We've got a customer who sells complete survey systems. They put their own cameras, software and ground station around an airframe, and they want us to supply the aircraft: a battery-electric drone that takes off and lands vertically but flies its survey on a wing. Their users map quarries, farms and pipelines from places with no runway. Plan on 500 a year.

It has to carry up to 1.5 kg of payload, cruise at about 20 m/s and stay up for 100 minutes with the standard camera. That camera is 66 x 100 x 42 mm and 420 g, with a lens 62.6 mm across that sticks out 26 mm and has to look straight down. The battery is theirs too: 22.2 V, 25 Ah, 180 x 90 x 72 mm, 2.56 kg, and users swap it in the field. Keep the take-off mass under 10 kg with full payload and the span under 2.2 m. It should take a 3 g pull-up at that mass. One person rigs it and packs it away by hand, without tools, and no packed piece may be bigger than 1.5 x 0.7 x 0.45 m, because it travels in an estate car. It flies in dry weather and comes down on grass, stubble or gravel, so expect dust and scuffs underneath.

On our side we have milling, turning, laser cutting, sheet-metal work, printers and an assembly room. Outside we can call on moulders for plastic, rubber and foam, casting and forging shops, a composites firm, extruders, die cutters, a board house, anodisers, and the usual suppliers of motors, electronics and hardware.

The designer's answer:

**What has to be lifted, and for how long**

The pack holds 22.2 V x 25 Ah = 555 Wh, so 100 minutes allows a mean of 333 W if the pack is emptied. Hover at the 10 kg limit is the other extreme. Four 381 mm propellers have 0.456 m² of disc. Their ideal power is 98 N x 9.4 m/s = 920 W, or about 1.7 kW from the pack at 55% overall efficiency. A plain multirotor would be down in 20 minutes, so the wing must carry the survey and the rotors work for only a minute or two.

A tail-sitter needs no separate lift drives, but it stands on the ground with its whole span across the wind. Tilting rotors put a pivot and a servo in the path of the lift. I choose four fixed lift rotors and one cruise propeller. The price is about 0.93 kg of lift motors, propellers and controllers carried idle in cruise.

**Wing and balance**

A span of 1950 mm, with the chord falling from 318 to 254 mm before the tip, gives 0.559 m². At 10 kg and 20 m/s the lift coefficient is 98 / (245 x 0.559) = 0.72. With a maximum of 1.3 the stall comes near 15 m/s. Going to 2.2 m would add about a tenth more area, but also more bending at the wing joint, which is already the hardest-worked section.

The cruise motor sits in the nose. At the tail, its 0.35 kg with propeller would move 1.23 m aft and shift the balance point by 0.35 x 1230 / 9.1 = 47 mm. The battery would then have to go 170 mm forward, where the nose is too narrow for it.

The battery's centre lies 56 mm ahead of the wing's leading edge, and the lens axis 175 mm behind it. I estimate the balance point at 101 mm with full payload and the neutral point at 117 mm, a margin of 16 / 289 = 5.5% of the mean chord. Both points are estimates, so before release the loaded aircraft has to be balanced and its neutral point found in flight. If the margin proves smaller, the battery and its foam stop must move forward. The rotors' middle is at 136.5 mm, so the front pair carries about 55%. Moving the load aft until the rotors share evenly would make cruise unstable. Moving the front rotors forward would use up the 20 mm or so between their discs and the nose propeller's.

**Drives**

At an estimated 9.1 kg, a front rotor lifts 24.4 N. That takes 228 W ideal, or 350 W at the shaft at 65% rotor efficiency, which is 0.53 N m at about 6,300 rpm. The motor is rated at 0.5 N m with a peak of 0.8, so hover is short-time duty. I expect about 34 N of greatest thrust from each.

In cruise at 10 kg, with an assumed lift-to-drag ratio of 10 and 65% propeller efficiency, the nose propeller needs about 300 W at the shaft, or 0.5 N m near 5,700 rpm. Its motor gives 0.8 N m continuously.

Each control surface has a 0.36 N m micro servo with a 16 mm arm. With a hinge coefficient of 0.32, an aileron at full travel and 20 m/s needs 0.32 x 245 Pa x 0.022 m² x 0.063 m = 0.11 N m at its hinge. Through a 24 mm horn lever that is 0.07 N m at the servo, within its continuous 0.12. Elevator and rudder need less.

**Getting it into the car**

Rotors fixed to the wing would make each panel about 800 mm deep, over the 700 mm limit. Each wing therefore keeps a 300 mm boom underneath, and an arm plugs into each of its ends. Folding arms would flex their leads and add a pivot with play. An arm's 18 mm spigot enters a socket and an M24 x 1 collar draws it tight. Its slot finds a key pin before the electrical contacts meet. Each corner has its own key angle, so an arm stands upright only in its own socket.

The wings slide on two carbon tubes. The 12 mm main spar runs in sleeves with 0.2 mm of play and locates the panel. The 10 mm rear spar has 0.5 mm, which absorbs errors of pitch. A thumb screw reached through the rear hatch holds each wing, and the power and signal connector mates as the ribs close.

In a 3 g pull-up at 10 kg, one panel lifts 127 N about 409 mm outside the joint, or 52 N m. On the main spar's 116 mm³ that is 450 MPa, before the wing's own weight relieves it. Good carbon tube should stand this, but it needs a load test.

**Arms and booms**

A front rotor at 34 N bends the aluminium boom hardest at its 14 mm lead hole: 34 N x 278 mm on 250 mm³ is 38 MPa. The carbon arm, 20 mm with a 1 mm wall, sees about 25 MPa at its root. Pins at both ends of the arm keep the rotor axis upright. A bonded aluminium plug backs the tube where the motor mount clamps it.

**A foam airframe at 500 a year**

Thirteen body pieces a set make 6,500 mouldings a year, too many to lay up by hand in composite. EPO bead foam gives the finished shape and tolerates knocks. The moulds ask for draft, blunt trailing edges and pockets that open one way. Our foam is dense, so the fuselage is cored to 5 mm walls between frames and the wings to 4 mm skins between ribs. Flat foam covers close the wings from below.

Loads leave the foam through harder pieces. The root ribs are moulded ASA, which stands sunlight. The boom hardpoints and nose cup are glass-filled nylon. Die-cut polycarbonate side plates and laser-cut plywood form the equipment bay. Sockets, ferrules, collars and motor mounts are machined from 6061-T6, since their close bores and threads would need cutting even on a casting. Antenna bases and the receiver's post are few and small, so they are printed.

**Landing on the belly**

Legs would add drag for the whole survey. A 0.5 mm PVC guard and two foam pads take the ground instead. The nose propeller reaches 178 mm from an axis only 83 mm above the ground. It would strike from 28° off level, so it must stand level for take-off and landing, and a plain speed controller can't tell where it stops. A 6 mm magnet on the motor's shaft and a sensor behind the motor plate therefore give the angle to a controller with a parking function. Once armed, this turns the propeller level at zero throttle and holds it there. Level is set after the propeller is fitted. At 15 m/s, with a force coefficient of 1, the wind twists the standing blades with about 138 Pa x 0.008 m² x 0.1 m = 0.11 N m, and the motor can hold 0.8. Before release the hold has to be tried in gusts and in hard landings.

**Power and wiring**

All five motors at their peaks draw 4 x 38 + 60 = 212 A. The battery plug is rated at 180 A, and at 300 A for a minute. A board behind the battery shares out the current and makes 5 V and 6 V. The lift controllers lie in pods under the wings, and the phase leads run inside the arms. Two hoses link the pitot tube to a sensor in the left wing. Pulling the plug isolates the motor supply, but nobody can do that in flight, so each of the five motor feeds has its own fuse on the board. None may open at the peak currents above, since in hover that would bring the aircraft down. I choose 60 A for a lift motor's 38 A and 100 A for the cruise motor's 60 A. The two plus leads of each wing have separate terminals for this. The fuses are there for shorts; overload is left to the controllers. Before release a short behind a fuse has to be tried on the full pack, and the pack's own cut-off has to be tested for a short ahead of the board. The cut-off may not open at 212 A either.

**Assembly and service**

The bay, with its shelf and the nose drive, goes into one fuselage half, and the other half closes over it. Sleeves, ribs, guard and deck equipment follow. The wings are built up with their leads and servos before their covers are glued. The battery lifts and slides forward out of the front hatch. After the lugs are undone and two screws removed, the power tray comes out the same way.

**Check against the brief**

- Span: met, 1950 mm.
- Take-off mass: to be weighed. The budget is 4.03 kg empty, or 8.09 kg with battery and 1.5 kg payload. The dense foam may bring it to about 9.1 kg. Both are under 10 kg.
- Payload of 1.5 kg: to be tested. The front rotors hover at about 72% of expected thrust.
- 100 minutes: missed once a landing reserve is kept; to be tested. My estimate just reaches it and empties the pack, so there is no reserve. With the usual fifth kept back, 0.8 x 555 Wh / 333 W is about 80 minutes. Before release weight and drag must come down until the mean draw is a fifth lower, at 266 W. The model still has its full weight and drag.
- 20 m/s cruise: met on lift and motor torque; drag to be tested.
- 3 g: to be tested at the main spar.
- Packed size: met. The fuselage with its tail on is the largest piece, about 1293 x 628 x 396 mm.
- Rigging by hand: met for wings, arms and battery. Taking the tail off as well needs a 3 mm key.
- Camera and battery: met. The lens looks through a 66 mm hole.
- Dust and rough ground: missed as long as the lens is unprotected; the rest is to be tested. Parked level, the nose propeller's blades stay about 66 mm above flat ground. Stubble often stands taller: the customer has yet to say how tall, and the blades may have to fold. The lens ends about 13 mm above the ground in an open hole. It needs a window or a shutter, which isn't in the model yet. The guard covers only the middle of the belly, and the motors are open.

design.py (build123d, millimetres) builds the pieces and their assembly, and ends with product, the parts list, where each made piece names the folder of its shop programs. Its other words: bodies: what moves as one, the first standing still; joins: how the copies of a body hold; joints: a tree, each at 0 in the pose drawn; stops: copies that meet at the end of a range; loops: pins that close a linkage; springs: their two ends; cables: drawn only; order: each copy with the way it comes from, and how far; show: about six seconds of the product at work; yearly: how many are made in a year; spec: the ratings, loads, sizes and flows of such a product; drives: what moves each axis; tools: tool points with their payload; balances: it walks, flies, swims or balances. Part 1 of 4:

FILE: design.py
"""Electric 4+1 quadplane for survey work. x runs along the span (left wing +x), y aft from the wing's leading edge."""
import functools
import math

from build123d import *


ADD, CUT, KEEP = Mode.ADD, Mode.SUBTRACT, Mode.INTERSECT
ON_BASE = (Align.CENTER, Align.CENTER, Align.MIN)
SIDES = (1, -1)  # left, right
DRAFT = 1.5
SEAM = 0.5  # gap round hatches and between the foam pieces of the tail
GLUE = 0.1

# Fuselage. Rows: y, half width, belly, deck, fullness above and below the widest line
NOSE_Y, NOSE_Z, TAIL_Y, CAP_Z = -330, 83, 890, 82
HULL = [(NOSE_Y, 33, 50, 116, 2, 2), (-300, 49, 34, 132, 2.1, 2.3), (-250, 66, 23, 151, 2.2, 2.9), (-170, 79, 17, 171, 2.3, 3.8),
        (-70, 85, 12, 185, 2.3, 4.4), (50, 89, 6, 192, 2.2, 4.5), (200, 90, 6, 190, 2.2, 4.5), (260, 89, 6, 187, 2.2, 4.5),
        (370, 85, 13, 180, 2.2, 4.4), (500, 77, 20, 169, 2.2, 4.1), (645, 62, 25, 152, 2.2, 3.6), (780, 42, 36, 119, 2.2, 3),
        (835, 30, 48, 104, 2.1, 2.5), (TAIL_Y, 15, 67, 97, 2, 2)]
ROOM = [(-290, 34, 46, 120, 2.2, 2.4), (-250, 53, 35, 137, 2.3, 3.4), (-170, 66, 29, 157, 2.4, 4), (-70, 69, 24, 168, 2.4, 4.4),
        (20, 69, 21, 164, 2.6, 4.4), (90, 69, 20, 152, 3, 4.4), (260, 69, 20, 149, 3, 4.4), (380, 69, 26, 149, 2.8, 4.2),
        (500, 63, 33, 146, 2.3, 4), (630, 49, 38, 128, 2.2, 3.4)]
WALL, FRAME_T, FRAMES_Y = 5, 6, (-181, -131, 69, 205, 440, 540)
CORED = [(-288, 0), (826, 0), (826, 81), (756, 81), (756, 70), (639, 70), (639, 200), (-288, 200)]  # side view
LEDGES = [((-290, -240), (112, 200)), ((-250, -56), (109, 118)), ((-46, 46), (175, 200)), ((-28, 239), (124, 156)),
          ((268, 376), (92, 103)), ((69, 398), (155, 200)), ((452, 590), (150, 200))]  # y and z of what stays thick
AIR_W, AIR_WAYS = 40, ((-262, -212), (458, 518))  # cooling air comes in under the nose and leaves under the tail
LEAD_HOLE, LEAD_SLOT = 11, (12, 6)  # in deck and flanks; they pass a six-way JST GH plug, 8.75 x 4.15
FRONT_HATCH = [(-292, 180), (-244, 116, 22), (-64, 116, 14), (-27, 215)]  # side view
REAR_HATCH = [(52, 86, 16), (57, 245, 200), (36, 382, 12)]  # half of the plan
REAR_OPENING = [(44, 98, 10), (49, 245, 200), (30, 370, 8)]
FRONT_SILL, REAR_SILL, RIM_T = 116, 162, 1
HATCH_LIP = ((60, 67), (-86, -68), (108, 200))  # reaches down inside each sill and keeps the front hatch in line
TONGUES = {"front": (-255, 131), "rear": (96, REAR_SILL)}  # y of the middle, z of the underside
TONGUE_W, TONGUE_L, SHEET = 24, 40, 2
RECESS_Y, RECESS_W, RECESS_Z = (7, 42), 26, 180  # seat for a forward camera
LATCH_W, LATCH_L, LATCH_H, LATCH_TRAVEL, BOLT_D = 10, 28, 9, 6, 4
FRONT_LATCH, REAR_LATCH = (0, -36, 184), (0, 381, 175)  # where the bolt leaves its case
CATCH_W, CATCH_L = 14, 10
BAY_X = 72  # outer face of the side plates
SIDE_PLATE = [(-90, 39, 4), (-67, 39, 2), (-67, 31, 3), (-45, 31, 3), (-45, 39, 2), (4, 39, 4), (4, 108, 6), (30, 108, 6), (30, 39, 4), (75, 39, 2), (75, 31, 3), (97, 31, 3),
              (97, 108, 6), (200, 108, 6), (200, 39, 4), (211, 39, 2), (211, 31, 3), (233, 31, 3), (233, 148, 6), (160, 154, 100), (56, 157, 8), (30, 134, 8), (-25, 134, 6), (-90, 50, 6)]
FLOOR_Z, TRAY_W, TRAY_Y, CRADLE_Y, PLY = 36, 108, (-147, 42), (64, 244), 3
TAB, TRAY_TAB_Y, CRADLE_TABS_Y, FRAME_TABS_Z, TRAY_TONGUE = 12, -56, (86, 222), (55, 115), 60  # tabs into the side plates, and the tray's into the power frame
# Battery and payload lie as far aft, toward the middle of the lift rotors, as stable cruise allows
BATTERY, BATTERY_Y, STRAP_W, STRAP_T = (90, 180, 72), -56, 20, 1.5
TRAY_PITCH, BATTERY_PAD = 50, (84, 7, 1)  # of the tray's bars; each has a rubber strip on it and a rib under it
BATTERY_RIBS, STRAP_Y = [BATTERY_Y + k * TRAY_PITCH for k in (-1.5, -0.5, 0.5, 1.5)], (BATTERY_Y - TRAY_PITCH, BATTERY_Y + TRAY_PITCH)
BATTERY_STOP, BUFFER, BUFFER_AT = ((TRAY_Y[0] - 12, TRAY_Y[0]), (0, 52)), (12, 60, 5), (24, 75)  # a foam wall ahead of the battery, two strips behind it
SKID, SKID_AT, SKID_TILT = (14, 220, 6), (41, 137, 7), 5.2
BELLY_PITCH, KNEE_Z = 34, 66  # of the ribs that carry the landing pads; all ribs of the floor run up the flank to the knee
BELLY_RIBS = [SKID_AT[1] + k * BELLY_PITCH for k in range(-3, 4)]
LENS_Y, LENS_HOLE, LENS_D, LENS_L = 175, 66, 62.6, 26  # an E-mount 20 mm lens with its hood
CAMERA, CAMERA_Y, CAMERA_STRAP_Y = (66, 100, 42), LENS_Y + 9, LENS_Y + 46
POWER_Y, POWER_FRAME_Z, POWER_WINDOW = TRAY_Y[1], (31, 134), (88, 44)  # the tray stands against the frame's front; the window's width and sill
POWER_TRAY = [(50, 38, 2), (50, 118, 3), (58, 118, 3), (58, 135, 4), (32, 135, 3), (32, 152, 8)]  # half of it
POWER_FEET, POWER_SCREW, TEE_NUT = (34, 44), (51, 127), (10, 0.8, 4)  # x of the feet; x and z of the screws; the nuts' flange and barrel
BOARD, BOARD_Z, BOARD_HOLES, SPACER, TERMINAL_H = (84, 84, 1.6), 86, (76, 76), 5, 8
# M5 terminals on the board, seen from behind: the battery's two a pole; plus and minus of left wing, right wing and cruise controller
# Each wing's plus is a pair of M4 terminals, one above the other, so that each lift motor has a fuse of its own
BATTERY_TERMINALS = (((-24, -34), (-10, -34)), ((13, -34), (27, -34)))
WING_TERMINALS, CRUISE_TERMINALS = (((-33, -1), (15, -17)), ((-5, -1), (33, -1))), ((-19, -1), (15, -1))
RAIL_PLUGS = ((-24, 37), (35, 13))  # 5 V, 6 V
MOTOR_FUSE, FUSE_Y, LIFT_FUSES_X, CRUISE_FUSE_X, FUSED_PITCH = (7, 14, 4), -19, (-37.5, -29, -12, -3.5), -20.5, 10  # between the battery's plus and the motors'; pitch of a wing's two plus terminals
MAIN_PLUG, MAIN_PLUG_Z, MAIN_POLES, MAIN_FLANGE, MAIN_HOLES = (36, 18), 139, 17, (54, 2.5), 46  # anti-spark pair with 10 mm contacts; its leads pass under the main spar
MAIN_REACH = (12, 14, 24)  # the socket behind and ahead of its flange's seat, and the plug's grip
SHELF_Z, SHELF_Y, SHELF = 96, 322, (146, 104)
PILOT, PILOT_SOCKETS, PAD, PAD_PITCH = (50, 82, 16), (26, 11), (14, 14, 5), (32, 62)  # flight controller and its damping pads
CRUISE_ESC, CRUISE_ESC_AT = (12, 70, 35), (63, -156, 78)
GUARD_Y, GUARD_Z, GUARD_T = (-20, 320), 16, 0.5
CUP_D, CUP_WALL, CUP_FLOOR, CRUISE_Y = 58, 2, 3.5, -300
MOTOR_PLATE = (44, 12, 2)  # a cross behind the cup's floor, which spreads the screws' force and sheds the motor's heat
ANGLE_MAGNET, ANGLE_SENSOR = (6, 2.5), (14, 0.8, 2)  # diameter and length, on the shaft's end; the board's side and thickness, and the height over its chip
CAP_D, CAP_L, CAP_PIN = 30, 18, (4, 10)

# Deck equipment
PUCK_D, PUCK_H, POST_D, POST_H, POST_AT = 60, 13, 30, 13, (0, 470, 168)
RECEIVER, RECEIVER_AT, DECK_SLOPE = (42, 84, 12), (0, 542, 159), -5.5
WHIP_AT, WHIP_TILT, WHIP_WAY, WHIP_D, WHIP_L = (37, 557, 154), 28, (0.46, 0.68, 0.57), 5, 165
WHIP_PAD, WHIP_FOOT, WHIP_SOCKET_D, WHIP_SOCKET_L, WHIP_GRIP = (24, 26, 3), (0, -4, 4), 12, 30, 18
RADIO, RADIO_AT, RADIO_LEAD = (12, 56, 46), (91, 28, 72), (104, 98)
SWITCH, SWITCH_AT = (8, 40, 18), (-88, 312, 84)

# Wing. Rows: x, leading edge, trailing edge, underside, thickness
WING_Z, LAND = 130, 3
STUB_X, JOINT_X, RIB_X, RIB_END = 101, 118, 145, 260
ROOT = (0, 318, WING_Z, 36)
WING = [(JOINT_X, *ROOT), (915, 6, 260, WING_Z, 28)]
WING_TIP = [WING[1], (935, 9, 258, 129, 27.5), (950, 16, 256, 126.5, 25), (962, 29, 254, 123.5, 21), (970, 50, 252, 120, 15), (975, 90, 251, 117, 8)]
STUB = [(30, -28, 350, 118, 62), (50, -28, 350, 118, 60), (70, -25, 344, 119, 54), (77, -19, 337, 121, 49.5), (83, -10, 328, 125, 44),
        (89, -4, 322, 128, 39.5), (95, -1, 319, 129.5, 37), (STUB_X, *ROOT)]
NOSE_HEIGHT, FLAT_FROM = 0.24, 0.1  # leading edge as a share of the thickness; start of the flat underside as a share of the chord
UPPER = [(0.012, 0.43), (0.05, 0.65), (0.1, 0.8), (0.2, 0.96), (0.3, 1), (0.4, 0.98), (0.5, 0.91), (0.6, 0.8), (0.7, 0.66), (0.8, 0.49), (0.9, 0.29)]
LOWER = [(0.012, 0.11), (0.05, 0.022)]
RIB_WALL, RIB_WEB, BOSS_WALL, STUB_PLUG, WING_PLUG = 1.4, 1.6, 1.4, 6, 12
GATE_Y, GATE_Z, GATE_WELL = 163, {-1: 139, 1: 149}, (5, 0.6)  # the sprues of fuselage rib and wing rib; each one's stub lies in a well in the other rib
MAIN_SPAR, REAR_SPAR = (70, 145, 12, 900), (210, 139, 10, 700)  # y, z, diameter, length
SPAR_WALLS, SPAR_PLAY, SLEEVE_WALL, SLEEVE_LAP, OUTER_SPAR_L = (1.5, 1), 0.5, 1, 40, 380
SPAR_BUFFER = 3  # both spars end against foam, which gives if one is cut long
SPAR_FITS = {MAIN_SPAR: 0.2, REAR_SPAR: 0.5}  # in their sleeves: the main spar locates the wing, and the rear one takes up the error of pitch
SKIN, COVER_T, LEDGE, WEB, WING_RIBS = 4, 3, 4, 5, (236, 445, 546, 674, 800)  # the wing is cored from below
SHEAR_WEB = (68, 81)  # y; it stands on the covers, and the main spar is bonded along its front
COVER_Y, COVER_END = (24, 198, 276), 912  # front edge, rear edge at the aileron and at the root
CHANNEL_Y, CHANNEL_TOP, DROP_AT, DROP = (108, 140), 144, (314, 156), (14, 46)  # way of the leads, and their hole to the pod
PLUG_AT, PLUG_BODY, PLUG_TAIL, PLUG_FLANGE, PLUG_HOLES = (130, 144), (41, 10.7), 4.5, (53, 12.5), 47  # D-sub 9W4, shell B
PLUG_SEAT, PLUG_BOSS, PLUG_POLE, PLUG_PITCH = 4.35, 6.5, 12.1, 6.8  # mated, the 1 mm flanges stand 6.7 apart; two power contacts a pole
LEAD_WAY, PLUG_BAY = (40, 12), 40  # behind the socket and behind the plug
LOCK_AT, LOCK_HEAD_D, LOCK_HEAD_L, LOCK_SHANK_D, LOCK_SHANK_L, LOCK_THREAD_L = (175, 142), 18, 8, 9, 62, 20  # the head stands free in the rear hatch's opening
NUT_FLOOR, NUT_M4, NUT_M5 = 3, (7, 3.2, 5), (8, 4.7, 4.7)  # plastic under a captive nut; flats, height of the hexagon and over all
AILERON_X, AILERON_Y, AILERON_Z, AILERON_HINGES, AILERON_HORN = (556, 910), 210, 141, (650, 800), 690
STIFFENER_D, STIFFENER_Y, STIFFENER_L = 3, 245, 310
SERVO_BAY, SERVO_COVER_T = ((645, 708), (100, 186)), 1  # x and y
PITOT_AT, PITOT_D, PITOT_L, AIRSPEED = (897, -45, 140), 4, 85, (18, 24, 10)
STATIC_AT, STATIC_ANGLE, STATIC_L, HOSE_NOTCH = 76, 30, 11, (885, 899)  # the static pressure's nipple, from the tip; both hoses' way through the web
HOSE_BORE, PITOT_TAIL = 2, 8  # of both hoses; length of the total pressure's tail behind the tube
DIMPLE_AT, DIMPLE = (472, 205), (4, 1)  # diameter, depth
PATCH_Y, PATCH_W, PATCH_SEAM = (58, 240), 48, (6, 0.7)  # faint seams over the boom's hardpoint: ends, width; a seam's width and depth

# Booms and rotors
BOOM_X, BOOM_Y, BOOM_Z, BOOM_SIDE, BOOM_WALL, BOOM_L = 332, 160, 120, 20, 1, 300
BOOM_SCREWS, POD_SCREWS, WIRE_HOLES, WIRE_HOLE_D = (86, 235), (72, 222), (40, 272), 14  # the leads enter outboard of all screws
HARDPOINT_Y, HARDPOINT_T, HARDPOINT_BOSS, NUT_WINDOW = (37, 243), 6, 10, (7.2, 6.6)
BOOM_HOLE_D, HEAD_HOLE_D, RIVET_HOLE_D, RIVET_HEAD_T, RIVET_L = 4.3, 8, 5, 0.8, 6.3  # rivet nuts M3, as set
POD_Y, POD = 152, [(0, 48, 300, 18), (22, 46, 290, 17), (31, 42, 250, 16), (36, 34, 186, 13)]  # depth, width, length, corner
POD_WALL, LIFT_ESC, LIFT_ESC_Y = 1.2, (26, 56, 10), (125, 187)
POD_INSETS = [(0, 1), (0.7, 1), (0.5, 3), (1, 3)]  # of each row's inside, in walls: upward, and from the ends
POD_LIP = (20, 17)  # a cut about each end, which leaves the ramp a blunt edge under the socket
POD_SEAT = BOOM_Z - BOOM_SIDE / 2 - RIVET_HEAD_T
SOCKET_D, SOCKET_L, SOCKET_THREAD, SOCKET_PLUG, ARM_BORE = 24, 42, 9, 18, 15  # thread M24 x 1
SPIGOT_D, SPIGOT_L, FLANGE_D, FLANGE_T, FERRULE_PLUG = 18, 26, 22.6, 4, 22
CONTACT_R, CONTACT_D, CONNECTOR_L, CONNECTOR_GAP = 2.9, 3.5, (12, 16), 0.5  # the motor's leads part inside the arm's joint
# Two pins in a row key the spigot and the boom's connector; the spigot's slot finds its pin 11 mm from home, before the contacts meet at 7.5
KEY_D, KEY_L, KEY_HOLE, KEY_Z, KEY_SLOT, KEY_LEAD, LUG_L = 2, 4, 2.05, (26, 9), (2.1, 16), 1, 4
KEY_ANGLES = (0, 180, 90, 270)  # each corner's socket and ferrule are bonded at an angle of their own, so that an arm stands upright in its own socket only
ARM_PIN_Z, MOUNT_PIN_Z, MOUNT_PIN_L, ARM_PLUG_L = 3, 6, 6, 14  # from the tube's two ends; the pins set and keep the rotor's axis upright
COLLAR_D, COLLAR_L, COLLAR_LIP, COLLAR_NOSE = 29, 22, 6, (1.2, 6)
ARM_D, ARM_WALL = 20, 1
ROTOR_Y = (-238, 511)
ROTOR_ANGLES = {"front left": 66, "front right": 124, "rear left": 122, "rear right": 42}
DISH_D, DISH_T, DISH_FLOOR, CLAMP_W, CLAMP_Y, CLAMP_TOP, ARM_RISE, ARM_STOP = 54, 6, 2.5, 26, (26, 40), 25, 7, 28
CLAMP_SLIT, CLAMP_SCREW_Z, DISH_HOLE, DISH_POCKET, CLAMP_THROUGH = 2.5, 21, 12, 50, 17
EAR_W, EAR_Z, DISH_EDGE = 12, 18, 1
VENT_R, VENT_D = 17, 12  # under each motor
BELL_D, STATOR_D, LIFT_STACK, CRUISE_STACK, MOTOR_HOLES, SHAFT_D, SEAT_OVER = 49, 41, 12, 25, 25, 5, 28
HUB_D, HUB_T, STUD_D, NUT_L = 20, 10, 6, 22
LIFT_PROP, CRUISE_PROP, CRUISE_ANGLE = (381, 140), (356, 254), 3  # diameter, pitch
BLADE = [(0.03, 0.07, 0.42), (0.13, 0.1, 0.3), (0.25, 0.17, 0.15), (0.38, 0.185, 0.11), (0.55, 0.16, 0.1), (0.72, 0.125, 0.1),
         (0.87, 0.085, 0.11), (0.96, 0.06, 0.12), (1, 0.035, 0.14)]  # radius and chord as shares of the tip radius, thickness of the chord

# Tail. Rows: station, leading edge, trailing edge, thickness, flare at the root
TAIL_FRONT, SEAT_Z, SEAT_END, SEAT_CORNER, STAB_Z, TAIL_HINGE = 645, 86, 834, 12, 98, 821
STAB = [(0, 680, 875, 15, 0), (303, 736, 873, 11, 0), (310, 741, 873, 8, 0), (314, 754, 872, 3, 0)]
FIN = [(100, 600, 877, 16, 66), (120, 604, 877, 17, 54), (140, 620, 877, 18, 27), (156, 647, 877, 19, 11), (172, 668, 877, 20, 3), (190, 681, 876, 20, 0),
       (296, 726, 876, 18, 0), (364, 753, 875, 15, 0), (383, 760, 875, 12, 0), (398, 766, 875, 4, 0)]
FIN_TOP = [(745, 350), (766, 398, 20), (835, 391, 150), (885, 381)]
FIN_SEAM = (133, 116)  # its height at the front and at the hinge line
ELEVATOR_X, ELEVATOR_HINGES, ELEVATOR_HORN = (37, 233), (100, 195), -43
JOINER_Y, JOINER_L, JOINER_LEG, JOINER_D, JOINER_BEND = 828, 124, 20, 2.5, 4  # bent wire between the elevator's halves
RUDDER_Z, RUDDER_HINGES, RUDDER_HORN = (117, 356), (161, 288), 184
STAB_SPAR, FIN_SPAR = (788, 5, 520), (786, 6, 104, 300)  # y, diameter, length or ends
TAIL_SCREWS, TAIL_PLATE, TAIL_PLATE_Z, TAIL_FITTING, TAIL_PEG_D = (672, 732), (44, 96), 75, (36, 84), 11.5
TAIL_WIRE_Y = 757

# Linkages
HINGE_D, HINGE_L, HINGE_GAP, BEVEL = 3, 15, 0.8, 31
HORN_BASE, HORN_AFT, HORN_PITCH, HORN_H, HORN_GRIP, HORN_T = (8, 20, 2), 20, 12, 17, 6, 2
HORN_PILOT = (1.7, 5.5)  # diameter and depth for its tapping screws
SERVO, SERVO_AXIS, SERVO_NECK, SERVO_EARS, SERVO_ARM = (23, 12, 23), 6, 5, 32, 16
WING_SERVO, ELEVATOR_SERVO, RUDDER_SERVO = (160, 137.5), (771, 95), (-5, 763)
BALL_D, BALL_RISE, LINK_L, LINK_GRIP = 4.8, 4, 16, 7


# ---- Sections and small helpers

def between(rows, at):
    """The row at a station, on curves through the rows that never overshoot them."""
    rates = [[(v - u) / (b[0] - a[0]) for u, v in zip(a, b)] for a, b in zip(rows, rows[1:])]
    slopes = [rates[0], *([2 * p * q / (p + q) if p * q > 0 else 0 for p, q in zip(a, b)] for a, b in zip(rates, rates[1:])), rates[-1]]
    k = min(max(sum(r[0] <= at for r in rows) - 1, 0), len(rows) - 2)
    h = rows[k + 1][0] - rows[k][0]
    t = (at - rows[k][0]) / h
    return [(1 + 2 * t) * (1 - t) ** 2 * a + t * (1 - t) ** 2 * h * p + t * t * (3 - 2 * t) * b + t * t * (t - 1) * h * q
            for a, b, p, q in zip(rows[k], rows[k + 1], slopes[k], slopes[k + 1])]


def even(rows, count):
    return [between(rows, rows[0][0] + (rows[-1][0] - rows[0][0]) * k / (count - 1)) for k in range(count)]


def curve(points, tangents=None):
    return Edge.make_spline([Vector(p) for p in points], tangents and [Vector(t) for t in tangents], parameters=list(range(len(points))), scale=False)


def hull_section(y, half, belly, deck, above, below, whole=False, grow=0.0):
    """A frame of the fuselage; deck and belly lean away from the centre seam by the draft."""
    lean, mid, steps = math.tan(math.radians(DRAFT)), (belly + deck) / 2, 16
    points = []
    for k in range(steps + 1):
        s, c = math.sin(math.pi * k / steps), math.cos(math.pi * k / steps)
        n = above if c > 0 else below
        r = (abs(s) ** n + abs(c) ** n) ** (-1 / n)
        x = round((half + grow) * r * s, 9)
        points.append((x, y, mid + (deck - mid + grow - lean * x) * r * c))
    run = (half + grow) * math.pi / steps
    edges = [curve([(s * x, y, z) for x, y, z in points], [(s * run, 0, -lean * run), (-s * run, 0, -lean * run)]) for s in SIDES[:1 + whole]]
    return Face(Wire(edges if whole else [*edges, Edge.make_line(points[-1], points[0])]))


def wing_section(x, lead, trail, base, thick, inset=0.0, land=LAND):
    """Flat-bottomed aerofoil, about 11% thick; inset draws its outline in."""
    chord, land = trail - lead - 2 * inset, min(land, 0.45 * thick)
    spot = lambda f, h, face: Vector(x, lead + inset + f * chord, base + h * thick - face * inset)
    lift = max(land / thick - 0.1, 0)
    nose, flat, top, low = spot(0, NOSE_HEIGHT, 0), spot(FLAT_FROM, 0, -1), spot(1, land / thick, 1), spot(1, 0, -1)
    upper = [nose, *(spot(f, h + lift * f ** 3, 1) for f, h in UPPER), top]
    lower = [nose, *(spot(f, h, -1) for f, h in LOWER), flat]
    stations = lambda table, end: [0, *(math.sqrt(f) for f, _ in table), math.sqrt(end)]
    return Face(Wire([Edge.make_spline(upper, [Vector(0, 0, 1.7 * thick), Vector(0, 2 * chord, -4 * thick * (1 - 2 * lift))], parameters=stations(UPPER, 1), scale=False),
                      Edge.make_line(top, low), Edge.make_line(low, flat),
                      Edge.make_spline(lower, [Vector(0, 0, -1.3 * thick), Vector(0, 2 * chord * math.sqrt(FLAT_FROM), 0)], parameters=stations(LOWER, FLAT_FROM), scale=False)]))


def wing_at(x):
    t = (x - WING[0][0]) / (WING[1][0] - WING[0][0])
    return [a + t * (b - a) for a, b in zip(*WING)]


def wing_top(x, y):
    _, lead, trail, base, thick = wing_at(x)
    return base + thick * between(UPPER, (y - lead) / (trail - lead))[1]


def tail_section(station, lead, trail, thick, flare, upright=False):
    """Symmetric aerofoil; the flare widens it ahead of the hinge line only."""
    def half(f):
        bump = math.sin(math.pi * min(f / 0.8, 1) ** 0.75) ** 2
        return 5 * thick * (0.2969 * f ** 0.5 - 0.126 * f - 0.3516 * f ** 2 + 0.2843 * f ** 3 - 0.1036 * f ** 4) + f * LAND / 2 + bump * flare / 2
    shares = [(k / 11) ** 2 for k in range(12)]
    spot = lambda f, h: (h, lead + f * (trail - lead), station) if upright else (station, lead + f * (trail - lead), STAB_Z + h)
    faces = [[spot(f, s * half(f)) for f in shares] for s in SIDES]
    return Face(Wire([curve(faces[0]), Edge.make_line(faces[0][-1], faces[1][-1]), curve(faces[1])]))


def outline(points, plane=Plane.XY, grow=0.0):
    """A polygon on a plane; a third number rounds that corner."""
    with BuildSketch() as sketch:
        with BuildLine():
            Polyline([p[:2] for p in points], close=True)
        make_face()
        for p in points:
            if len(p) > 2:
                fillet(sketch.vertices().sort_by_distance((*p[:2], 0))[0], p[2])
        if grow:
            offset(amount=grow)
    face = sketch.sketch.face()
    return plane * (face if face.normal_at().Z > 0 else -face)


def both_sides(half):
    return [*half, *((-p[0], *p[1:]) for p in reversed(half))]


def span(middle, size):
    return middle - size / 2, middle + size / 2


def block(xs, ys, zs, mode=ADD):
    with Locations((sum(xs) / 2, sum(ys) / 2, sum(zs) / 2)):
        Box(*(abs(b - a) for a, b in (xs, ys, zs)), mode=mode)


def patch(us, vs, mode=ADD):
    with Locations((sum(us) / 2, sum(vs) / 2)):
        Rectangle(us[1] - us[0], vs[1] - vs[0], mode=mode)


def rod(at, way, d, length, mode=ADD, d_end=None):
    with Locations(Plane(at, z_dir=way)):
        if d_end is None:
            Cylinder(d / 2, length, align=ON_BASE, mode=mode)
        else:
            Cone(d / 2, d_end / 2, length, align=ON_BASE, mode=mode)


def taper(length):
    return 2 * length * math.tan(math.radians(1))


def rounded(at, size, corner, plane):
    return outline([(at[0] + u * size[0] / 2, at[1] + v * size[1] / 2, corner) for u, v in ((1, 1), (-1, 1), (-1, -1), (1, -1))], plane)


def nut_pocket(floor, flats, depth):
    ends = []
    for z in (0, depth):
        with BuildSketch(floor.offset(z)) as end:
            RegularPolygon((flats + GLUE + taper(z)) / 2, 6, major_radius=False)
        ends.append(end.sketch)
    loft(ends, mode=CUT)


def turned(points):
    """A profile of (radius, z) for revolve."""
    return outline(points, Plane.XZ)


def mirrored(part):
    return mirror(part, Plane.YZ)


# ---- Outer bodies

@functools.cache
def hull(whole=False, grow=0.0):
    return Solid.make_loft([hull_section(*r, whole, grow).outer_wire() for r in even(HULL, 42)])


@functools.cache
def room(whole=False):
    return Solid.make_loft([hull_section(*r, whole).outer_wire() for r in even(ROOM, 24)])


@functools.cache
def stub():
    return Solid.make_loft([wing_section(*r).outer_wire() for r in even(STUB, 12)])


@functools.cache
def wing_body():
    with BuildPart() as body:
        loft([wing_section(*r) for r in WING], ruled=True)
        loft([wing_section(*r) for r in WING_TIP])
    return body.part


@functools.cache
def stab_body():
    rows = [*((-r[0], *r[1:]) for r in STAB[:0:-1]), *STAB]
    return Solid.make_loft([tail_section(*r).outer_wire() for r in rows], ruled=True)


@functools.cache
def fin_body():
    with BuildPart() as body:
        loft([tail_section(*r, upright=True) for r in even(FIN, 22)])
        extrude(outline([*FIN_TOP, (FIN_TOP[-1][0], 410), (FIN_TOP[0][0], 410)], Plane.YZ), 30, both=True, mode=CUT)
    return body.part


def rib_hollow(x, less=0.0):
    """Inside of a root rib."""
    lead, trail, base, thick = ROOT
    return wing_section(x, lead, trail - 3 * RIB_WALL, base, thick, RIB_WALL + less, 3 * RIB_WALL)


def beyond_hinge(y, plane, middle, lean=(BEVEL, BEVEL)):
    """Side view of all that lies behind a control surface's bevelled nose."""
    reach, nose = 30, y + HINGE_GAP
    low, high = (nose + reach * math.tan(math.radians(a)) for a in lean)
    points = [(nose, middle - 0.7), (low, middle - reach), (y + 120, middle - reach), (y + 120, middle + reach), (high, middle + reach), (nose, middle + 0.7)]
    return outline(points, plane)


def fin_seam(y):
    return FIN_SEAM[0] + (FIN_SEAM[1] - FIN_SEAM[0]) * (y - TAIL_FRONT) / (TAIL_HINGE - TAIL_FRONT)


def whip_seat():
    return Pos(WHIP_AT) * Rot(DECK_SLOPE, WHIP_TILT, 0)


def receiver_seat():
    return Pos(RECEIVER_AT) * Rot(DECK_SLOPE, 0, 0)


# ---- Fuselage (EPO bead foam)

def seam_pockets():
    """The pockets that open toward the centre seam."""
    extrude(outline(SIDE_PLATE, Plane.YZ, 0.3), BAY_X)
    for ys, z, thick, wide in ((TRAY_Y, FLOOR_Z, SHEET, TRAY_W), (span(SHELF_Y, SHELF[1]), SHELF_Z, PLY, SHELF[0]),
                               (span(sum(TAIL_SCREWS) / 2, TAIL_PLATE[1]), TAIL_PLATE_Z, PLY, TAIL_PLATE[0])):
        block((0, wide / 2 + GLUE), (ys[0] - GLUE, ys[1] + GLUE), (z, z + thick + GLUE))  # grooves for the plates
    rod((0, NOSE_Y, NOSE_Z), (0, 1, 0), CUP_D + 2 * GLUE, CRUISE_Y + CUP_FLOOR - NOSE_Y, ADD, CUP_D + 2 * GLUE - taper(33))
    rod((0, CRUISE_Y, NOSE_Z), (0, 1, 0), CUP_D - 10, 25)  # cooling air and motor leads
    rod((0, LENS_Y, 0), (0, 0, 1), LENS_HOLE, FLOOR_Z + 1)
    for ys in AIR_WAYS:
        extrude(rounded((0, sum(ys) / 2), (AIR_W, ys[1] - ys[0]), 12, Plane.XY), FLOOR_Z)
    rod((0, TAIL_Y, CAP_Z), (0, -1, 0), CAP_PIN[0] + 2 * GLUE, CAP_PIN[1] + 1)
    rod(POST_AT, (0, 0, 1), POST_D + 2 * GLUE, 10)
    rod(POST_AT, (0, 0, -1), LEAD_HOLE, 40)
    with Locations(receiver_seat()):
        Box(RECEIVER[0] + 2 * GLUE, RECEIVER[1] + 2 * GLUE, 30, align=ON_BASE)
    rod(RECEIVER_AT, (0, 0, -1), LEAD_HOLE, 35)
    rod((0, RECEIVER_AT[1], RECEIVER_AT[2] - 1), (0, 0, 1), LEAD_HOLE, 5)
    for y in TAIL_SCREWS:
        rod((0, y, 0), (0, 0, 1), 10, TAIL_PLATE_Z + 1)
        rod((0, y, TAIL_PLATE_Z + 1), (0, 0, 1), TAIL_PEG_D + 1, 20)
    rod((0, TAIL_WIRE_Y, 60), (0, 0, 1), LEAD_HOLE, 30)  # tail leads
    extrude(outline([(RECESS_Y[0] - 4, 200), (RECESS_Y[0], RECESS_Z, 3), (RECESS_Y[1], RECESS_Z, 3), (RECESS_Y[1] + 2, 200)], Plane.YZ), RECESS_W / 2)
    x, y, z = FRONT_LATCH
    block((0, LATCH_W / 2 + GLUE), (y - 6, y + LATCH_L + GLUE), (z - LATCH_H / 2, 200))
    block((0, CATCH_W / 2 + 1), (y - 6, y - 0.5), (z - LATCH_H / 2, 200))  # the catch plate's end drops in here
    x, y, z = REAR_LATCH
    block((0, BOLT_D / 2 + 1), (y, y + 9), (z - BOLT_D / 2 - 3, 200))
    block((0, CATCH_W / 2 + GLUE), (y, y + 1.5 + CATCH_L + GLUE), (z + BOLT_D / 2 + GLUE, 200))
    for y, z in TONGUES.values():
        block((0, TONGUE_W / 2 + 0.5), (y - TONGUE_L / 2 - 2, y + TONGUE_L / 2 + 1), (z - 2, z + SHEET + GLUE))
    extrude(outline(both_sides(REAR_HATCH), Plane.XY.offset(REAR_SILL - RIM_T)), 50)
    extrude(outline(both_sides(REAR_OPENING), Plane.XY.offset(120)), 60)


def tail_seat(gap=0.0):
    """Side view of the room that the tail unit takes."""
    return outline([(TAIL_FRONT + gap, 420), (TAIL_FRONT + gap, SEAT_Z, SEAT_CORNER), (TAIL_Y if gap else SEAT_END, SEAT_Z), (TAIL_Y if gap else SEAT_END, 420)], Plane.YZ)


def flank_cuts():
    """What is cut through from the flank."""
    extrude(outline(FRONT_HATCH, Plane.YZ, RIM_T), 110, both=True)
    extrude(tail_seat(), 110, both=True)
    for y, z, d, _ in (MAIN_SPAR, REAR_SPAR):
        rod((60, y, z), (1, 0, 0), d + 2 * SLEEVE_WALL + GLUE, 60)
    rod((60, *LOCK_AT), (1, 0, 0), LOCK_SHANK_D + 1, 60)
    extrude(rounded(PLUG_AT, LEAD_WAY, 4, Plane.YZ.offset(60)), 60)
    with Locations(whip_seat()):
        Box(60, WHIP_PAD[1] + 1, 10, align=ON_BASE)


@functools.cache
def fuselage_skin():
    with BuildPart() as skin:
        add(hull())
        add(stub())
    return skin.part


@functools.cache
def fuselage_half():
    ribs = [span(y, FRAME_T) for y in (*BATTERY_RIBS, *BELLY_RIBS)]
    with BuildPart() as half:
        add(fuselage_skin())
        with BuildPart():  # plug that is bonded into the root rib
            extrude(rib_hollow(STUB_X, 0.3), STUB_PLUG, dir=(1, 0, 0))
            block((STUB_X - 1, JOINT_X), (ROOT[1] - 25, 330), (0, 200), CUT)
        with BuildPart(mode=CUT):
            with BuildSketch(Plane.YZ) as cored:
                add(outline(CORED))
                for ys, zs in [*LEDGES, BATTERY_STOP, *((ys, (0, KNEE_Z)) for ys in ribs), *((span(y, FRAME_T), (0, 200)) for y in FRAMES_Y)]:
                    patch(ys, zs, CUT)
            extrude(cored.sketch, 100, both=True)
            add(hull(True, -WALL), mode=KEEP)
        with BuildPart(mode=CUT):
            add(room())
            for ys, zs in [BATTERY_STOP, *((ys, (0, FLOOR_Z)) for ys in ribs)]:
                block((-1, 100), ys, zs, CUT)
        with BuildPart(mode=CUT):
            flank_cuts()
            seam_pockets()
    return half.part


def equipment_seat(size, at, lead):
    """A flat on the flank, and the hole for the lead."""
    x, y, z = at
    seat = abs(x) - size[0] / 2
    block((seat - WALL, seat), span(y, size[1] + 6), span(z, size[2] + 6))
    block((seat, 110), span(y, size[1] + 1), span(z, size[2] + 1), CUT)
    with BuildSketch(Plane.YZ.offset(50)) as way:
        with Locations(lead):
            SlotOverall(*LEAD_SLOT)
    extrude(way.sketch, 45, mode=CUT)


def make_fuselage_left():
    x, y, z = CRUISE_ESC_AT
    with BuildPart() as half:
        add(fuselage_half())
        equipment_seat(RADIO, RADIO_AT, RADIO_LEAD)
        block((30, x + CRUISE_ESC[0] / 2), span(y, CRUISE_ESC[1] + 4), span(z, CRUISE_ESC[2] + 4), CUT)
    return half.part


def make_fuselage_right():
    with BuildPart() as half:
        add(fuselage_half())
        equipment_seat(SWITCH, SWITCH_AT, SWITCH_AT[1:])
    return mirrored(half.part)


def make_front_hatch():
    with BuildPart() as hatch:
        extrude(outline(FRONT_HATCH, Plane.YZ), 110, both=True)
        add(hull(True), mode=KEEP)
        with BuildPart(mode=CUT):
            extrude(outline([(-232, 110), (-226, 185), (-74, 185), (-71, 110)], Plane.YZ), 110, both=True)
            add(hull(True, -WALL), mode=KEEP)
        extrude(outline([(-56, 110), (56, 110), (50, 157, 22), (-50, 157, 22)], Plane.XZ.offset(60)), 30, both=True, mode=CUT)  # arch for the battery's leads
        with BuildPart():
            for s in SIDES:
                block([s * x for x in HATCH_LIP[0]], *HATCH_LIP[1:])
            add(hull(True, -WALL / 2), mode=KEEP)
        y, z = TONGUES["front"]
        block(span(0, TONGUE_W + 1), span(y, TONGUE_L + 14), (110, z + SHEET), CUT)
        x, y, z = FRONT_LATCH
        block(span(0, CATCH_W + 2 * GLUE), (y - 1.5 - CATCH_L - GLUE, y + 5), (z - BOLT_D / 2 - GLUE - SHEET, 200), CUT)
    return hatch.part


def make_rear_hatch():
    with BuildPart() as hatch:
        extrude(outline(both_sides(REAR_HATCH), Plane.XY.offset(REAR_SILL), -SEAM), 50)
        add(hull(True), mode=KEEP)
        with BuildPart(mode=CUT):
            with BuildSketch(Plane.XY.offset(REAR_SILL)) as hollow:
                with Locations((0, 232)):
                    RectangleRounded(84, 222, 30)
            extrude(hollow.sketch, 40)
            add(hull(True, -WALL), mode=KEEP)
        x, y, z = REAR_LATCH
        block(span(0, LATCH_W + 2 * GLUE), (y - LATCH_L - GLUE, y + 5), (z - LATCH_H / 2, 200), CUT)
        y, z = TONGUES["rear"]
        block(span(0, TONGUE_W + 1), span(y, TONGUE_L + 1), (z, z + SHEET), CUT)
    return hatch.part


# ---- Wing (EPO)

def cover_plan(outer, grow=0.0):
    """Plan of one of the two flat covers under the wing."""
    (front, at_aileron, at_root), ((x0, x1), (bay, _)) = COVER_Y, SERVO_BAY
    rear = lambda x: (x, round(at_root - ROOT[1] + wing_at(x)[2]))
    inboard, outboard = span(BOOM_X, HARDPOINT_BOSS + 1)
    if not outer:
        return outline([(RIB_X + SEAM, front), (inboard, front), rear(inboard), rear(RIB_X + SEAM)], grow=grow)
    step = AILERON_X[0] - 6
    return outline([(outboard, front), (COVER_END, front), (COVER_END, at_aileron), (x1, at_aileron), (x1, bay), (x0, bay), (x0, at_aileron), (step, at_aileron), rear(step), rear(outboard)], grow=grow)


SLEEVE_ENDS = (MAIN_SPAR[3] / 2 + SLEEVE_LAP, REAR_SPAR[3] / 2 + SPAR_PLAY)
OUTER_SPAR_X = MAIN_SPAR[3] / 2 + SPAR_PLAY + SPAR_BUFFER


@functools.cache
def wing_panel():
    below, plug_x, (bay_x, bay_y) = WING_Z - 5, RIB_X - WING_PLUG, SERVO_BAY
    with BuildPart() as wing:
        add(wing_body())
        block((JOINT_X - 1, RIB_X), (-5, RIB_END + SEAM), (below, 180), CUT)
        block((JOINT_X - 1, JOINT_X + SEAM), (RIB_END, 330), (below, 180), CUT)
        with BuildPart():  # plug that is bonded into the root rib
            extrude(rib_hollow(plug_x, 0.4), WING_PLUG, dir=(1, 0, 0))
            block((JOINT_X, RIB_X + 1), (RIB_END - 2 * RIB_WALL, 330), (below, 180), CUT)
        block(AILERON_X, (AILERON_Y - HINGE_GAP, 330), (below, 180), CUT)
        with BuildPart(mode=CUT):
            with BuildSketch(Plane.XY.offset(WING_Z - 1)) as bays:
                add([cover_plan(outer, -LEDGE) for outer in (False, True)])
                for x in WING_RIBS:
                    patch(span(x, WEB), (0, 300), CUT)
                patch((RIB_X, COVER_END), span(MAIN_SPAR[0], WEB), CUT)
                patch((RIB_X, OUTER_SPAR_X + OUTER_SPAR_L + WEB), SHEAR_WEB, CUT)
                patch((BOOM_X, SLEEVE_ENDS[1] + WEB), span(REAR_SPAR[0], 20), CUT)
            extrude(bays.sketch, 40)
            add(Pos(0, 0, -SKIN) * wing_body(), mode=KEEP)
        for outer in (False, True):
            extrude(Pos(0, 0, below) * cover_plan(outer), WING_Z + COVER_T - below, mode=CUT)
        for (y, z, d, _), wall, end in ((MAIN_SPAR, SLEEVE_WALL, SLEEVE_ENDS[0]), (MAIN_SPAR, 0, OUTER_SPAR_X + OUTER_SPAR_L), (REAR_SPAR, SLEEVE_WALL, SLEEVE_ENDS[1])):
            with BuildSketch(Plane.YZ.offset(JOINT_X)):
                with Locations((y, z - 20)):
                    SlotCenterToCenter(40, d + 2 * wall + GLUE, rotation=90)
            extrude(amount=end + GLUE - JOINT_X, mode=CUT)
        block((JOINT_X, COVER_END - 30), CHANNEL_Y, (below, CHANNEL_TOP), CUT)
        block((JOINT_X, RIB_X + 15), span(PLUG_AT[0], PLUG_BAY), (below, PLUG_AT[1] + 7), CUT)
        extrude(hardpoint_outline(BOOM_X, GLUE, below), HARDPOINT_T / 2 + GLUE, both=True, mode=CUT)
        for y in BOOM_SCREWS:
            rod((BOOM_X, y, WING_Z - 1), (0, 0, 1), HARDPOINT_BOSS + 2 * GLUE, HARDPOINT_BOSS + 1 + GLUE, CUT)
        block(bay_x, bay_y, (below, WING_Z + SERVO_COVER_T), CUT)
        block((bay_x[0] + 2, bay_x[1] - 2), (bay_y[0] + 2, bay_y[1] - 2), (below, WING_SERVO[1] + SERVO[1] / 2), CUT)
        for x in AILERON_HINGES:
            block(span(x, HINGE_D + GLUE), span(AILERON_Y, 2 * HINGE_L + 1), (AILERON_Z - HINGE_D / 2, 180), CUT)
        half, depth = PATCH_SEAM[0] / 2, PATCH_SEAM[1]
        vee = lambda u, top: [(u, top - depth), (u + 3 * half, top + 2 * depth), (u - 3 * half, top + 2 * depth)]
        ys = [PATCH_Y[0] + half + (PATCH_Y[1] - PATCH_Y[0] - 2 * half) * k / 8 for k in range(9)]
        loft([outline(vee(BOOM_X, wing_top(BOOM_X, y) + 0.1), Plane.XZ.offset(-y)) for y in ys], mode=CUT)
        for y in PATCH_Y:
            loft([outline(vee(y, wing_top(x, y)), Plane.YZ.offset(x)) for x in span(BOOM_X, PATCH_W)], mode=CUT)
        rod((*DIMPLE_AT, wing_top(*DIMPLE_AT) - DIMPLE[1]), (0, 0, 1), DIMPLE[0] - 1, 2 * DIMPLE[1], CUT, DIMPLE[0] + 1)
    return wing.part


def make_wing_left():
    with BuildPart() as wing:
        add(wing_panel())
        block(span(PITOT_AT[0], PITOT_D + GLUE), (0, MAIN_SPAR[0] + WEB), (WING_Z - 5, PITOT_AT[2] + PITOT_D / 2), CUT)
        block(HOSE_NOTCH, span(MAIN_SPAR[0], 2 * WEB), (WING_Z - 5, PITOT_AT[2] + PITOT_D / 2), CUT)
    return wing.part


def make_wing_right():
    return mirrored(wing_panel())


def aileron_grip_z():
    """Middle of the foam that the horn and its backing plate grip."""
    return round(wing_top(AILERON_HORN, AILERON_Y + HORN_AFT + HORN_BASE[1] / 2) - HORN_GRIP / 2 - 0.5)


def horn_seats(at):
    """Flats and holes for a horn, cut from the surface being built; at: the horn's grip, z toward its tip."""
    with Locations(at):
        with Locations((0, HORN_AFT, HORN_GRIP / 2 + 10), (0, HORN_AFT, -HORN_GRIP / 2 - 10)):
            Box(HORN_BASE[0] + 0.6, HORN_BASE[1] + 0.6, 20, mode=CUT)
        with Locations((0, HORN_AFT / 2 - 3, HORN_GRIP / 2 + 10)):
            Box(HORN_T + 1, HORN_AFT + 6, 20, mode=CUT)
        with Locations(*[(0, y) for y in span(HORN_AFT, HORN_PITCH)]):
            Cylinder(2.5, 20, mode=CUT)


def horn_place(at, out):
    return Location(Plane(at, x_dir=Vector(0, 1, 0).cross(Vector(out)), z_dir=out))

@functools.cache
def make_aileron_left():
    with BuildPart() as aileron:
        extrude(beyond_hinge(AILERON_Y, Plane.YZ.offset(AILERON_X[0] + 1), AILERON_Z, (BEVEL, 24)), AILERON_X[1] - AILERON_X[0] - 2)
        add(wing_body(), mode=KEEP)
        for x in AILERON_HINGES:
            block(span(x, HINGE_D + GLUE), span(AILERON_Y, 2 * HINGE_L + 1), (AILERON_Z - HINGE_D / 2, 180), CUT)
        block(span(sum(AILERON_X) / 2, STIFFENER_L + 1), span(STIFFENER_Y, STIFFENER_D + GLUE), (WING_Z - 1, WING_Z + STIFFENER_D), CUT)
        horn_seats(horn_place((AILERON_HORN, AILERON_Y, aileron_grip_z()), (0, 0, -1)))
    return aileron.part


def make_aileron_right():
    return mirrored(make_aileron_left())


def hardpoint_outline(x, grow=0.0, base=WING_Z):
    top, (front, rear) = lambda y, z: (y, z, 3), HARDPOINT_Y
    return outline([(front, base), (rear, base), top(rear, 143), top(REAR_SPAR[0] + 4, 148), top(MAIN_SPAR[0] + 28, 155), top(MAIN_SPAR[0] - 12, 155), top(front, 146)], Plane.YZ.offset(x), grow)


# ---- Tail (EPO)

@functools.cache
def tail_body():
    with BuildPart() as body:
        block((-80, 80), (TAIL_FRONT - 20, TAIL_HINGE + 10), (STAB_Z, 200))
        add(hull(True), mode=KEEP)
        extrude(body.faces().filter_by(Plane.XY).sort_by(Axis.Z)[0], STAB_Z - SEAT_Z)  # upright under the tailplane
        add(fin_body())
        extrude(tail_seat(SEAM), 110, both=True, mode=KEEP)
    return body.part


def under_fin(gap=0.0):
    y0, y1 = TAIL_FRONT - 10, TAIL_HINGE + 70
    return outline([(y0, 50), (y1, 50), (y1, fin_seam(y1) + gap), (y0, fin_seam(y0) + gap)], Plane.YZ)


def make_tailplane():
    (spar_y, spar_d, spar_l), arm_x = STAB_SPAR, ELEVATOR_HORN
    with BuildPart() as tail:
        extrude(under_fin(), 80, both=True)
        add(tail_body(), mode=KEEP)
        add(stab_body())
        block(span(0, 2 * ELEVATOR_X[1]), (TAIL_HINGE - HINGE_GAP, 900), (50, 150), CUT)
        block(span(0, spar_l + 1), span(spar_y, spar_d + GLUE), (50, STAB_Z + spar_d / 2), CUT)
        block(span(0, TAIL_FITTING[0] + 1), span(sum(TAIL_SCREWS) / 2, TAIL_FITTING[1] + 1), (50, SEAT_Z + SHEET), CUT)
        front = ELEVATOR_SERVO[0] + SERVO_AXIS - (SERVO[0] + SERVO_EARS) / 2
        block((arm_x + SERVO_NECK - 0.3, 4), (front - 1, front + SERVO_EARS + 0.5), (50, ELEVATOR_SERVO[1] + SERVO[1] / 2), CUT)
        block((arm_x - 10, arm_x + 5), span(ELEVATOR_SERVO[0], 22), (50, 150), CUT)  # the servo's arm swings here
        rod((0, TAIL_WIRE_Y, 90), (0, 0, 1), 10, 50, CUT)
        with BuildPart(mode=CUT):
            ends = (TAIL_FRONT + WALL, TAIL_WIRE_Y - 14)
            extrude(outline([(ends[0], 50), (ends[1], 50), *((y, fin_seam(y) - WALL) for y in ends[::-1])], Plane.YZ), 80, both=True)
            for x in span(0, TAIL_FITTING[0] - FRAME_T):
                block(span(x, FRAME_T), (600, 800), (0, 200), CUT)
            add(hull(True, -WALL), mode=KEEP)
        rod((0, FIN_SPAR[0], FIN_SPAR[2]), (0, 0, 1), FIN_SPAR[1] + GLUE, 30, CUT)
        for x in ELEVATOR_HINGES:
            for s in SIDES:
                block(span(s * x, HINGE_D + GLUE), span(TAIL_HINGE, 2 * HINGE_L + 1), (50, STAB_Z + HINGE_D / 2), CUT)
    return tail.part


def elevator_half(horn):
    slot = JOINER_D + GLUE
    with BuildPart() as half:
        extrude(beyond_hinge(TAIL_HINGE, Plane.YZ.offset(ELEVATOR_X[0]), STAB_Z), ELEVATOR_X[1] - ELEVATOR_X[0] - 1)
        add(stab_body(), mode=KEEP)
        for x in ELEVATOR_HINGES:
            block(span(x, HINGE_D + GLUE), span(TAIL_HINGE, 2 * HINGE_L + 1), (50, STAB_Z + HINGE_D / 2), CUT)
        with BuildSketch(Plane.XY.offset(50)):
            add(rounded((0, JOINER_Y + JOINER_LEG), (JOINER_L + slot, 2 * JOINER_LEG + slot), JOINER_BEND + slot / 2, Plane.XY))
            add(rounded((0, JOINER_Y + JOINER_LEG), (JOINER_L - slot, 2 * JOINER_LEG - slot), JOINER_BEND - slot / 2, Plane.XY), mode=CUT)
            patch((-JOINER_L, JOINER_L), (JOINER_Y + JOINER_LEG + 0.5, 900), CUT)
        extrude(amount=STAB_Z + JOINER_D / 2 - 50, mode=CUT)
        if horn:
            horn_seats(horn_place((-ELEVATOR_HORN, TAIL_HINGE, STAB_Z), (0, 0, 1)))
    return half.part


def make_elevator_left():
    return elevator_half(False)


def make_elevator_right():
    return mirrored(elevator_half(True))


def make_fin():
    x, y = RUDDER_SERVO
    with BuildPart() as fin:
        add(tail_body())
        extrude(under_fin(GLUE + LAND), 90, both=True, mode=CUT)
        extrude(fin.faces().filter_by(GeomType.PLANE).sort_by(Axis.Z)[0], LAND, dir=(0, 0, -1))  # beads don't fill a feather edge
        block((-50, 50), (TAIL_HINGE - HINGE_GAP, 900), (50, RUDDER_Z[1]), CUT)
        rod((0, FIN_SPAR[0], FIN_SPAR[2]), (0, 0, 1), FIN_SPAR[1] + GLUE, FIN_SPAR[3] - FIN_SPAR[2], CUT)
        top, floor = RUDDER_HORN - SERVO_NECK, x + SERVO[1] / 2
        middle = y + SERVO_AXIS - SERVO[0] / 2
        block((-40, floor), span(middle, SERVO[0] + 0.6), (top - SERVO[2] - 0.5, RUDDER_HORN + 3), CUT)
        block((-40, floor), span(middle, SERVO_EARS + 0.6), (top - 6.5, top - 3.5), CUT)
        block((-40, floor), span(y, 16), (top, RUDDER_HORN + 3), CUT)
        block((-40, 1.5), span(TAIL_WIRE_Y, 3), (100, top - 10), CUT)  # its lead
        for z in RUDDER_HINGES:
            block((-40, HINGE_D / 2), span(TAIL_HINGE, 2 * HINGE_L + 1), span(z, HINGE_D + GLUE), CUT)
    return fin.part


def make_rudder():
    with BuildPart() as rudder:
        extrude(beyond_hinge(TAIL_HINGE, Plane((0, 0, RUDDER_Z[0]), x_dir=(0, 1, 0), z_dir=(0, 0, 1)), 0), RUDDER_Z[1] - RUDDER_Z[0] - 1)
        add(fin_body(), mode=KEEP)
        for z in RUDDER_HINGES:
            block((-40, HINGE_D / 2), span(TAIL_HINGE, 2 * HINGE_L + 1), span(z, HINGE_D + GLUE), CUT)
        horn_seats(horn_place((0, TAIL_HINGE, RUDDER_HORN), (-1, 0, 0)))
    return rudder.part


# ---- Moulded fittings

def rib_features(web, way, reach):
    """Tube bosses and the wells for the plug and the other rib's sprue in the root rib being built; its web lies at the joint and its bosses point along way."""
    inside, along = web + way * RIB_WEB, (way, 0, 0)
    for y, z, d, _ in (MAIN_SPAR, REAR_SPAR):
        sleeve = d + 2 * SLEEVE_WALL + GLUE
        rod((inside - way, y, z), along, sleeve + 2 * BOSS_WALL + 2 * taper(reach), reach + 1, ADD, sleeve + 2 * BOSS_WALL + taper(reach) * 0.9)
        with BuildSketch(Plane((inside - way, y, (WING_Z + 1 + z) / 2), x_dir=(0, 1, 0), z_dir=along)) as tie:
            Rectangle(8 if z - WING_Z < d else 2, z - WING_Z - 1)
        extrude(tie.sketch, reach, taper=1)
        rod((inside, y, z), along, sleeve, reach + 1, CUT, sleeve + taper(reach + 1))
        rod((web, y, z), along, d + 0.6, RIB_WEB, CUT)
    rod((web, *LOCK_AT), along, 5.3, RIB_WEB, CUT)
    gate_d, gate_depth = GATE_WELL
    rod((inside, GATE_Y, GATE_Z[-way]), along, gate_d + 2 * gate_depth, gate_depth, ADD, gate_d)
    rod((web, GATE_Y, GATE_Z[-way]), along, gate_d, gate_depth, CUT, gate_d - 2 * gate_depth)
    well = lambda depth, grow: rounded(PLUG_AT, [size + 2 * grow for size in PLUG_FLANGE], 1 + grow, Plane.YZ.offset(web + way * depth))
    loft([well(RIB_WEB / 2, 0.6 + RIB_WALL), well(PLUG_SEAT + RIB_WEB, 0.5 + RIB_WALL)])
    loft([well(0, 0.6), well(PLUG_SEAT, 0.5)], mode=CUT)
    extrude(rounded(PLUG_AT, [size + 0.4 for size in PLUG_BODY], 2, Plane.YZ.offset(web)), PLUG_SEAT + RIB_WEB, dir=along, mode=CUT)
    for y in span(PLUG_AT[0], PLUG_HOLES):
        rod((web + way * (PLUG_SEAT + 1), y, PLUG_AT[1]), along, 5.2, PLUG_BOSS - 1, ADD, 5)
        rod((web + way * PLUG_SEAT, y, PLUG_AT[1]), along, 1.5 + taper(PLUG_BOSS), PLUG_BOSS, CUT, 1.5)


@functools.cache
def make_fuselage_rib_left():
    reach = JOINT_X - RIB_WEB - STUB_X - STUB_PLUG
    with BuildPart() as rib:
        loft([wing_section(STUB_X, *ROOT), wing_section(JOINT_X, *ROOT, 0.25)])
        loft([rib_hollow(STUB_X), rib_hollow(JOINT_X - RIB_WEB, 0.2)], mode=CUT)
        rod((JOINT_X - RIB_WEB, *LOCK_AT), (-1, 0, 0), LOCK_SHANK_D + taper(reach), reach, ADD, LOCK_SHANK_D)
        rod((JOINT_X - RIB_WEB, *LOCK_AT), (-1, 0, 0), 5.3, reach, CUT, 5.3 + taper(reach))
        rod((STUB_X + STUB_PLUG, *LOCK_AT), (1, 0, 0), 6.2, 0.4, CUT, 5.4)  # leads the friction ring in
        rib_features(JOINT_X, -1, reach)
    return rib.part


def make_fuselage_rib_right():
    return mirrored(make_fuselage_rib_left())


@functools.cache
def make_wing_rib_left():
    def behind(y):
        return outline([(JOINT_X - 1, y - 0.4), (RIB_X + 1, y), (RIB_X + 1, 330), (JOINT_X - 1, 330)], Plane.XY.offset(WING_Z - 5))
    with BuildPart() as rib:
        loft([wing_section(JOINT_X, *ROOT, 0.35), wing_section(RIB_X, *ROOT)])
        extrude(behind(RIB_END), 50, mode=CUT)
        with BuildPart(mode=CUT):
            loft([rib_hollow(JOINT_X + RIB_WEB, 0.3), rib_hollow(RIB_X)])
            extrude(behind(RIB_END - RIB_WALL), 50, mode=CUT)
        rod((JOINT_X + RIB_WEB, *LOCK_AT), (1, 0, 0), 12.5 + taper(7), 7, ADD, 12.5)
        rod((JOINT_X, *LOCK_AT), (1, 0, 0), 5.3, NUT_FLOOR, CUT)
        nut_pocket(Plane((JOINT_X + NUT_FLOOR, *LOCK_AT), x_dir=(0, 1, 0), z_dir=(1, 0, 0)), NUT_M5[0], RIB_WEB + 7 - NUT_FLOOR)
        rib_features(JOINT_X, 1, RIB_X - WING_PLUG - JOINT_X - RIB_WEB)
    return rib.part


def make_wing_rib_right():
    return mirrored(make_wing_rib_left())


def make_nose_cup():
    """z points forward from the motor's seat."""
    deep, r = CRUISE_Y - NOSE_Y, CUP_D / 2
    slope = taper(deep + CUP_FLOOR) / 2
    with BuildPart() as cup:
        revolve(turned([(0, -CUP_FLOOR), (r - slope, -CUP_FLOOR, 1.5), (r, deep), (r + 2.5, deep), (r + 2.5, deep + 1.6), (r - CUP_WALL, deep + 1.6, 0.8),
                        (r - CUP_WALL - slope, 0, 1), (0, 0)]), Axis.Z)
        Hole(DISH_HOLE / 2)
        with PolarLocations(MOTOR_HOLES / 2, 4):
            Hole(1.7)
        with PolarLocations(VENT_R, 4, 45):
            Hole(VENT_D / 2)  # air and leads
    return cup.part


def make_tail_cap():
    r, wall, (pin_d, pin_l) = CAP_D / 2, 1.8, CAP_PIN
    with BuildPart() as cap:
        revolve(turned([(r, 0), (r - 1.5, CAP_L, 8), (0, CAP_L), (0, -pin_l), (pin_d / 2 - 0.15, -pin_l), (pin_d / 2 + 0.15, CAP_L - wall), (r - 1.4 - wall, CAP_L - wall, 6.2), (r - wall, 0)]), Axis.Z)
    return cap.part


def pod_sections(wall=0.0):
    rows = [(depth - up * wall, w - 2 * wall, l - 2 * ends * wall, r - wall) for (depth, w, l, r), (up, ends) in zip(POD, POD_INSETS)]
    return [outline([(sx * w / 2, sy * l / 2, r) for sx, sy in ((1, 1), (-1, 1), (-1, -1), (1, -1))], Plane.XY.offset(-depth)) for depth, w, l, r in rows]


def pod_notches(mode):
    """Where the arms' sockets leave the pod."""
    r, axis = SOCKET_D / 2 + 0.4, BOOM_Z - WING_Z
    for y in span(0, POD[0][2] - 8):
        extrude(outline([(-r - 0.4, 1), (-r, axis - r, 6), (r, axis - r, 6), (r + 0.4, 1)], Plane.XZ.offset(y)), 15, both=True, mode=mode)
    for y in span(0, POD[0][2]):
        extrude(rounded((0, y), POD_LIP, 2, Plane.XY.offset(axis - r - 2)), 4, taper=-5, mode=mode)


def make_pod():
    """The origin lies in the wing's underside, over the boom's axis."""
    floor, seat = -POD[-1][0], POD_SEAT - WING_Z
    with BuildPart() as pod:
        loft(pod_sections(), ruled=True)
        loft(pod_sections(POD_WALL), ruled=True, mode=CUT)
        for y in POD_SCREWS:
            rod((0, y - POD_Y, floor), (0, 0, 1), 10.2, seat - floor, ADD, 9.5)
            rod((0, y - POD_Y, floor), (0, 0, 1), 7.2, seat - floor - SHEET, CUT, 6.5)
            rod((0, y - POD_Y, floor), (0, 0, 1), 3.6, 30, CUT)
        pod_notches(CUT)
        with BuildSketch(Plane.XY.offset(floor)):
            with GridLocations(9, 56, 3, 2):
                SlotOverall(36, 3, rotation=90)  # cooling slots
        extrude(amount=POD_WALL + 0.5, mode=CUT)
    return pod.part


def make_horn(holes=True):
    """The origin lies on the hinge line; the base sits on the foam and two bosses reach through it."""
    seat, (w, l, t) = HORN_GRIP / 2, HORN_BASE
    with BuildPart() as horn:
        base = [(0, seat), (w / 2, seat + 0.05), (w / 2, seat + t - 0.05), (0, seat + t)]
        extrude(outline([*base, *((-x, z) for x, z in base[-2:0:-1])], Plane.XZ.offset(-HORN_AFT)), l / 2, both=True)
        with BuildSketch(Plane.YZ):
            with Locations((0, seat + HORN_H)):
                Circle(3)
            Polygon((HORN_AFT - l / 2 + 1, seat + 1), (HORN_AFT + l / 2 - 2, seat + 1), (1.9, seat + HORN_H + 2.3), (-2.3, seat + HORN_H - 1.9), align=None)
        extrude(amount=HORN_T / 2, both=True)
        rod((-5, 0, seat + HORN_H), (1, 0, 0), 2.1, 10, CUT)
        for y in span(HORN_AFT, HORN_PITCH):
            rod((0, y, -seat), (0, 0, 1), 4.6, HORN_GRIP + 0.5)
            if holes:
                drilled((0, y, -seat), (0, 0, 1), *HORN_PILOT)
    return horn.part


def make_tail_fitting():
    """z = 0 is the tailplane's seat; the pegs locate it in the fuselage."""
    drop = SEAT_Z - TAIL_PLATE_Z - PLY
    with BuildPart() as fitting:
        with BuildSketch():
            RectangleRounded(*TAIL_FITTING, 6)
            with GridLocations(1, 20, 1, 2):
                SlotOverall(22, 8, mode=CUT)
        extrude(amount=SHEET)
        for y in span(0, TAIL_SCREWS[1] - TAIL_SCREWS[0]):
            rod((0, y, 0), (0, 0, -1), TAIL_PEG_D + taper(drop), drop, ADD, TAIL_PEG_D)
            rod((0, y, -drop), (0, 0, 1), BOOM_HOLE_D, SHEET, CUT)
            nut_pocket(Plane((0, y, SHEET - drop)), NUT_M4[0], drop)
    return fitting.part
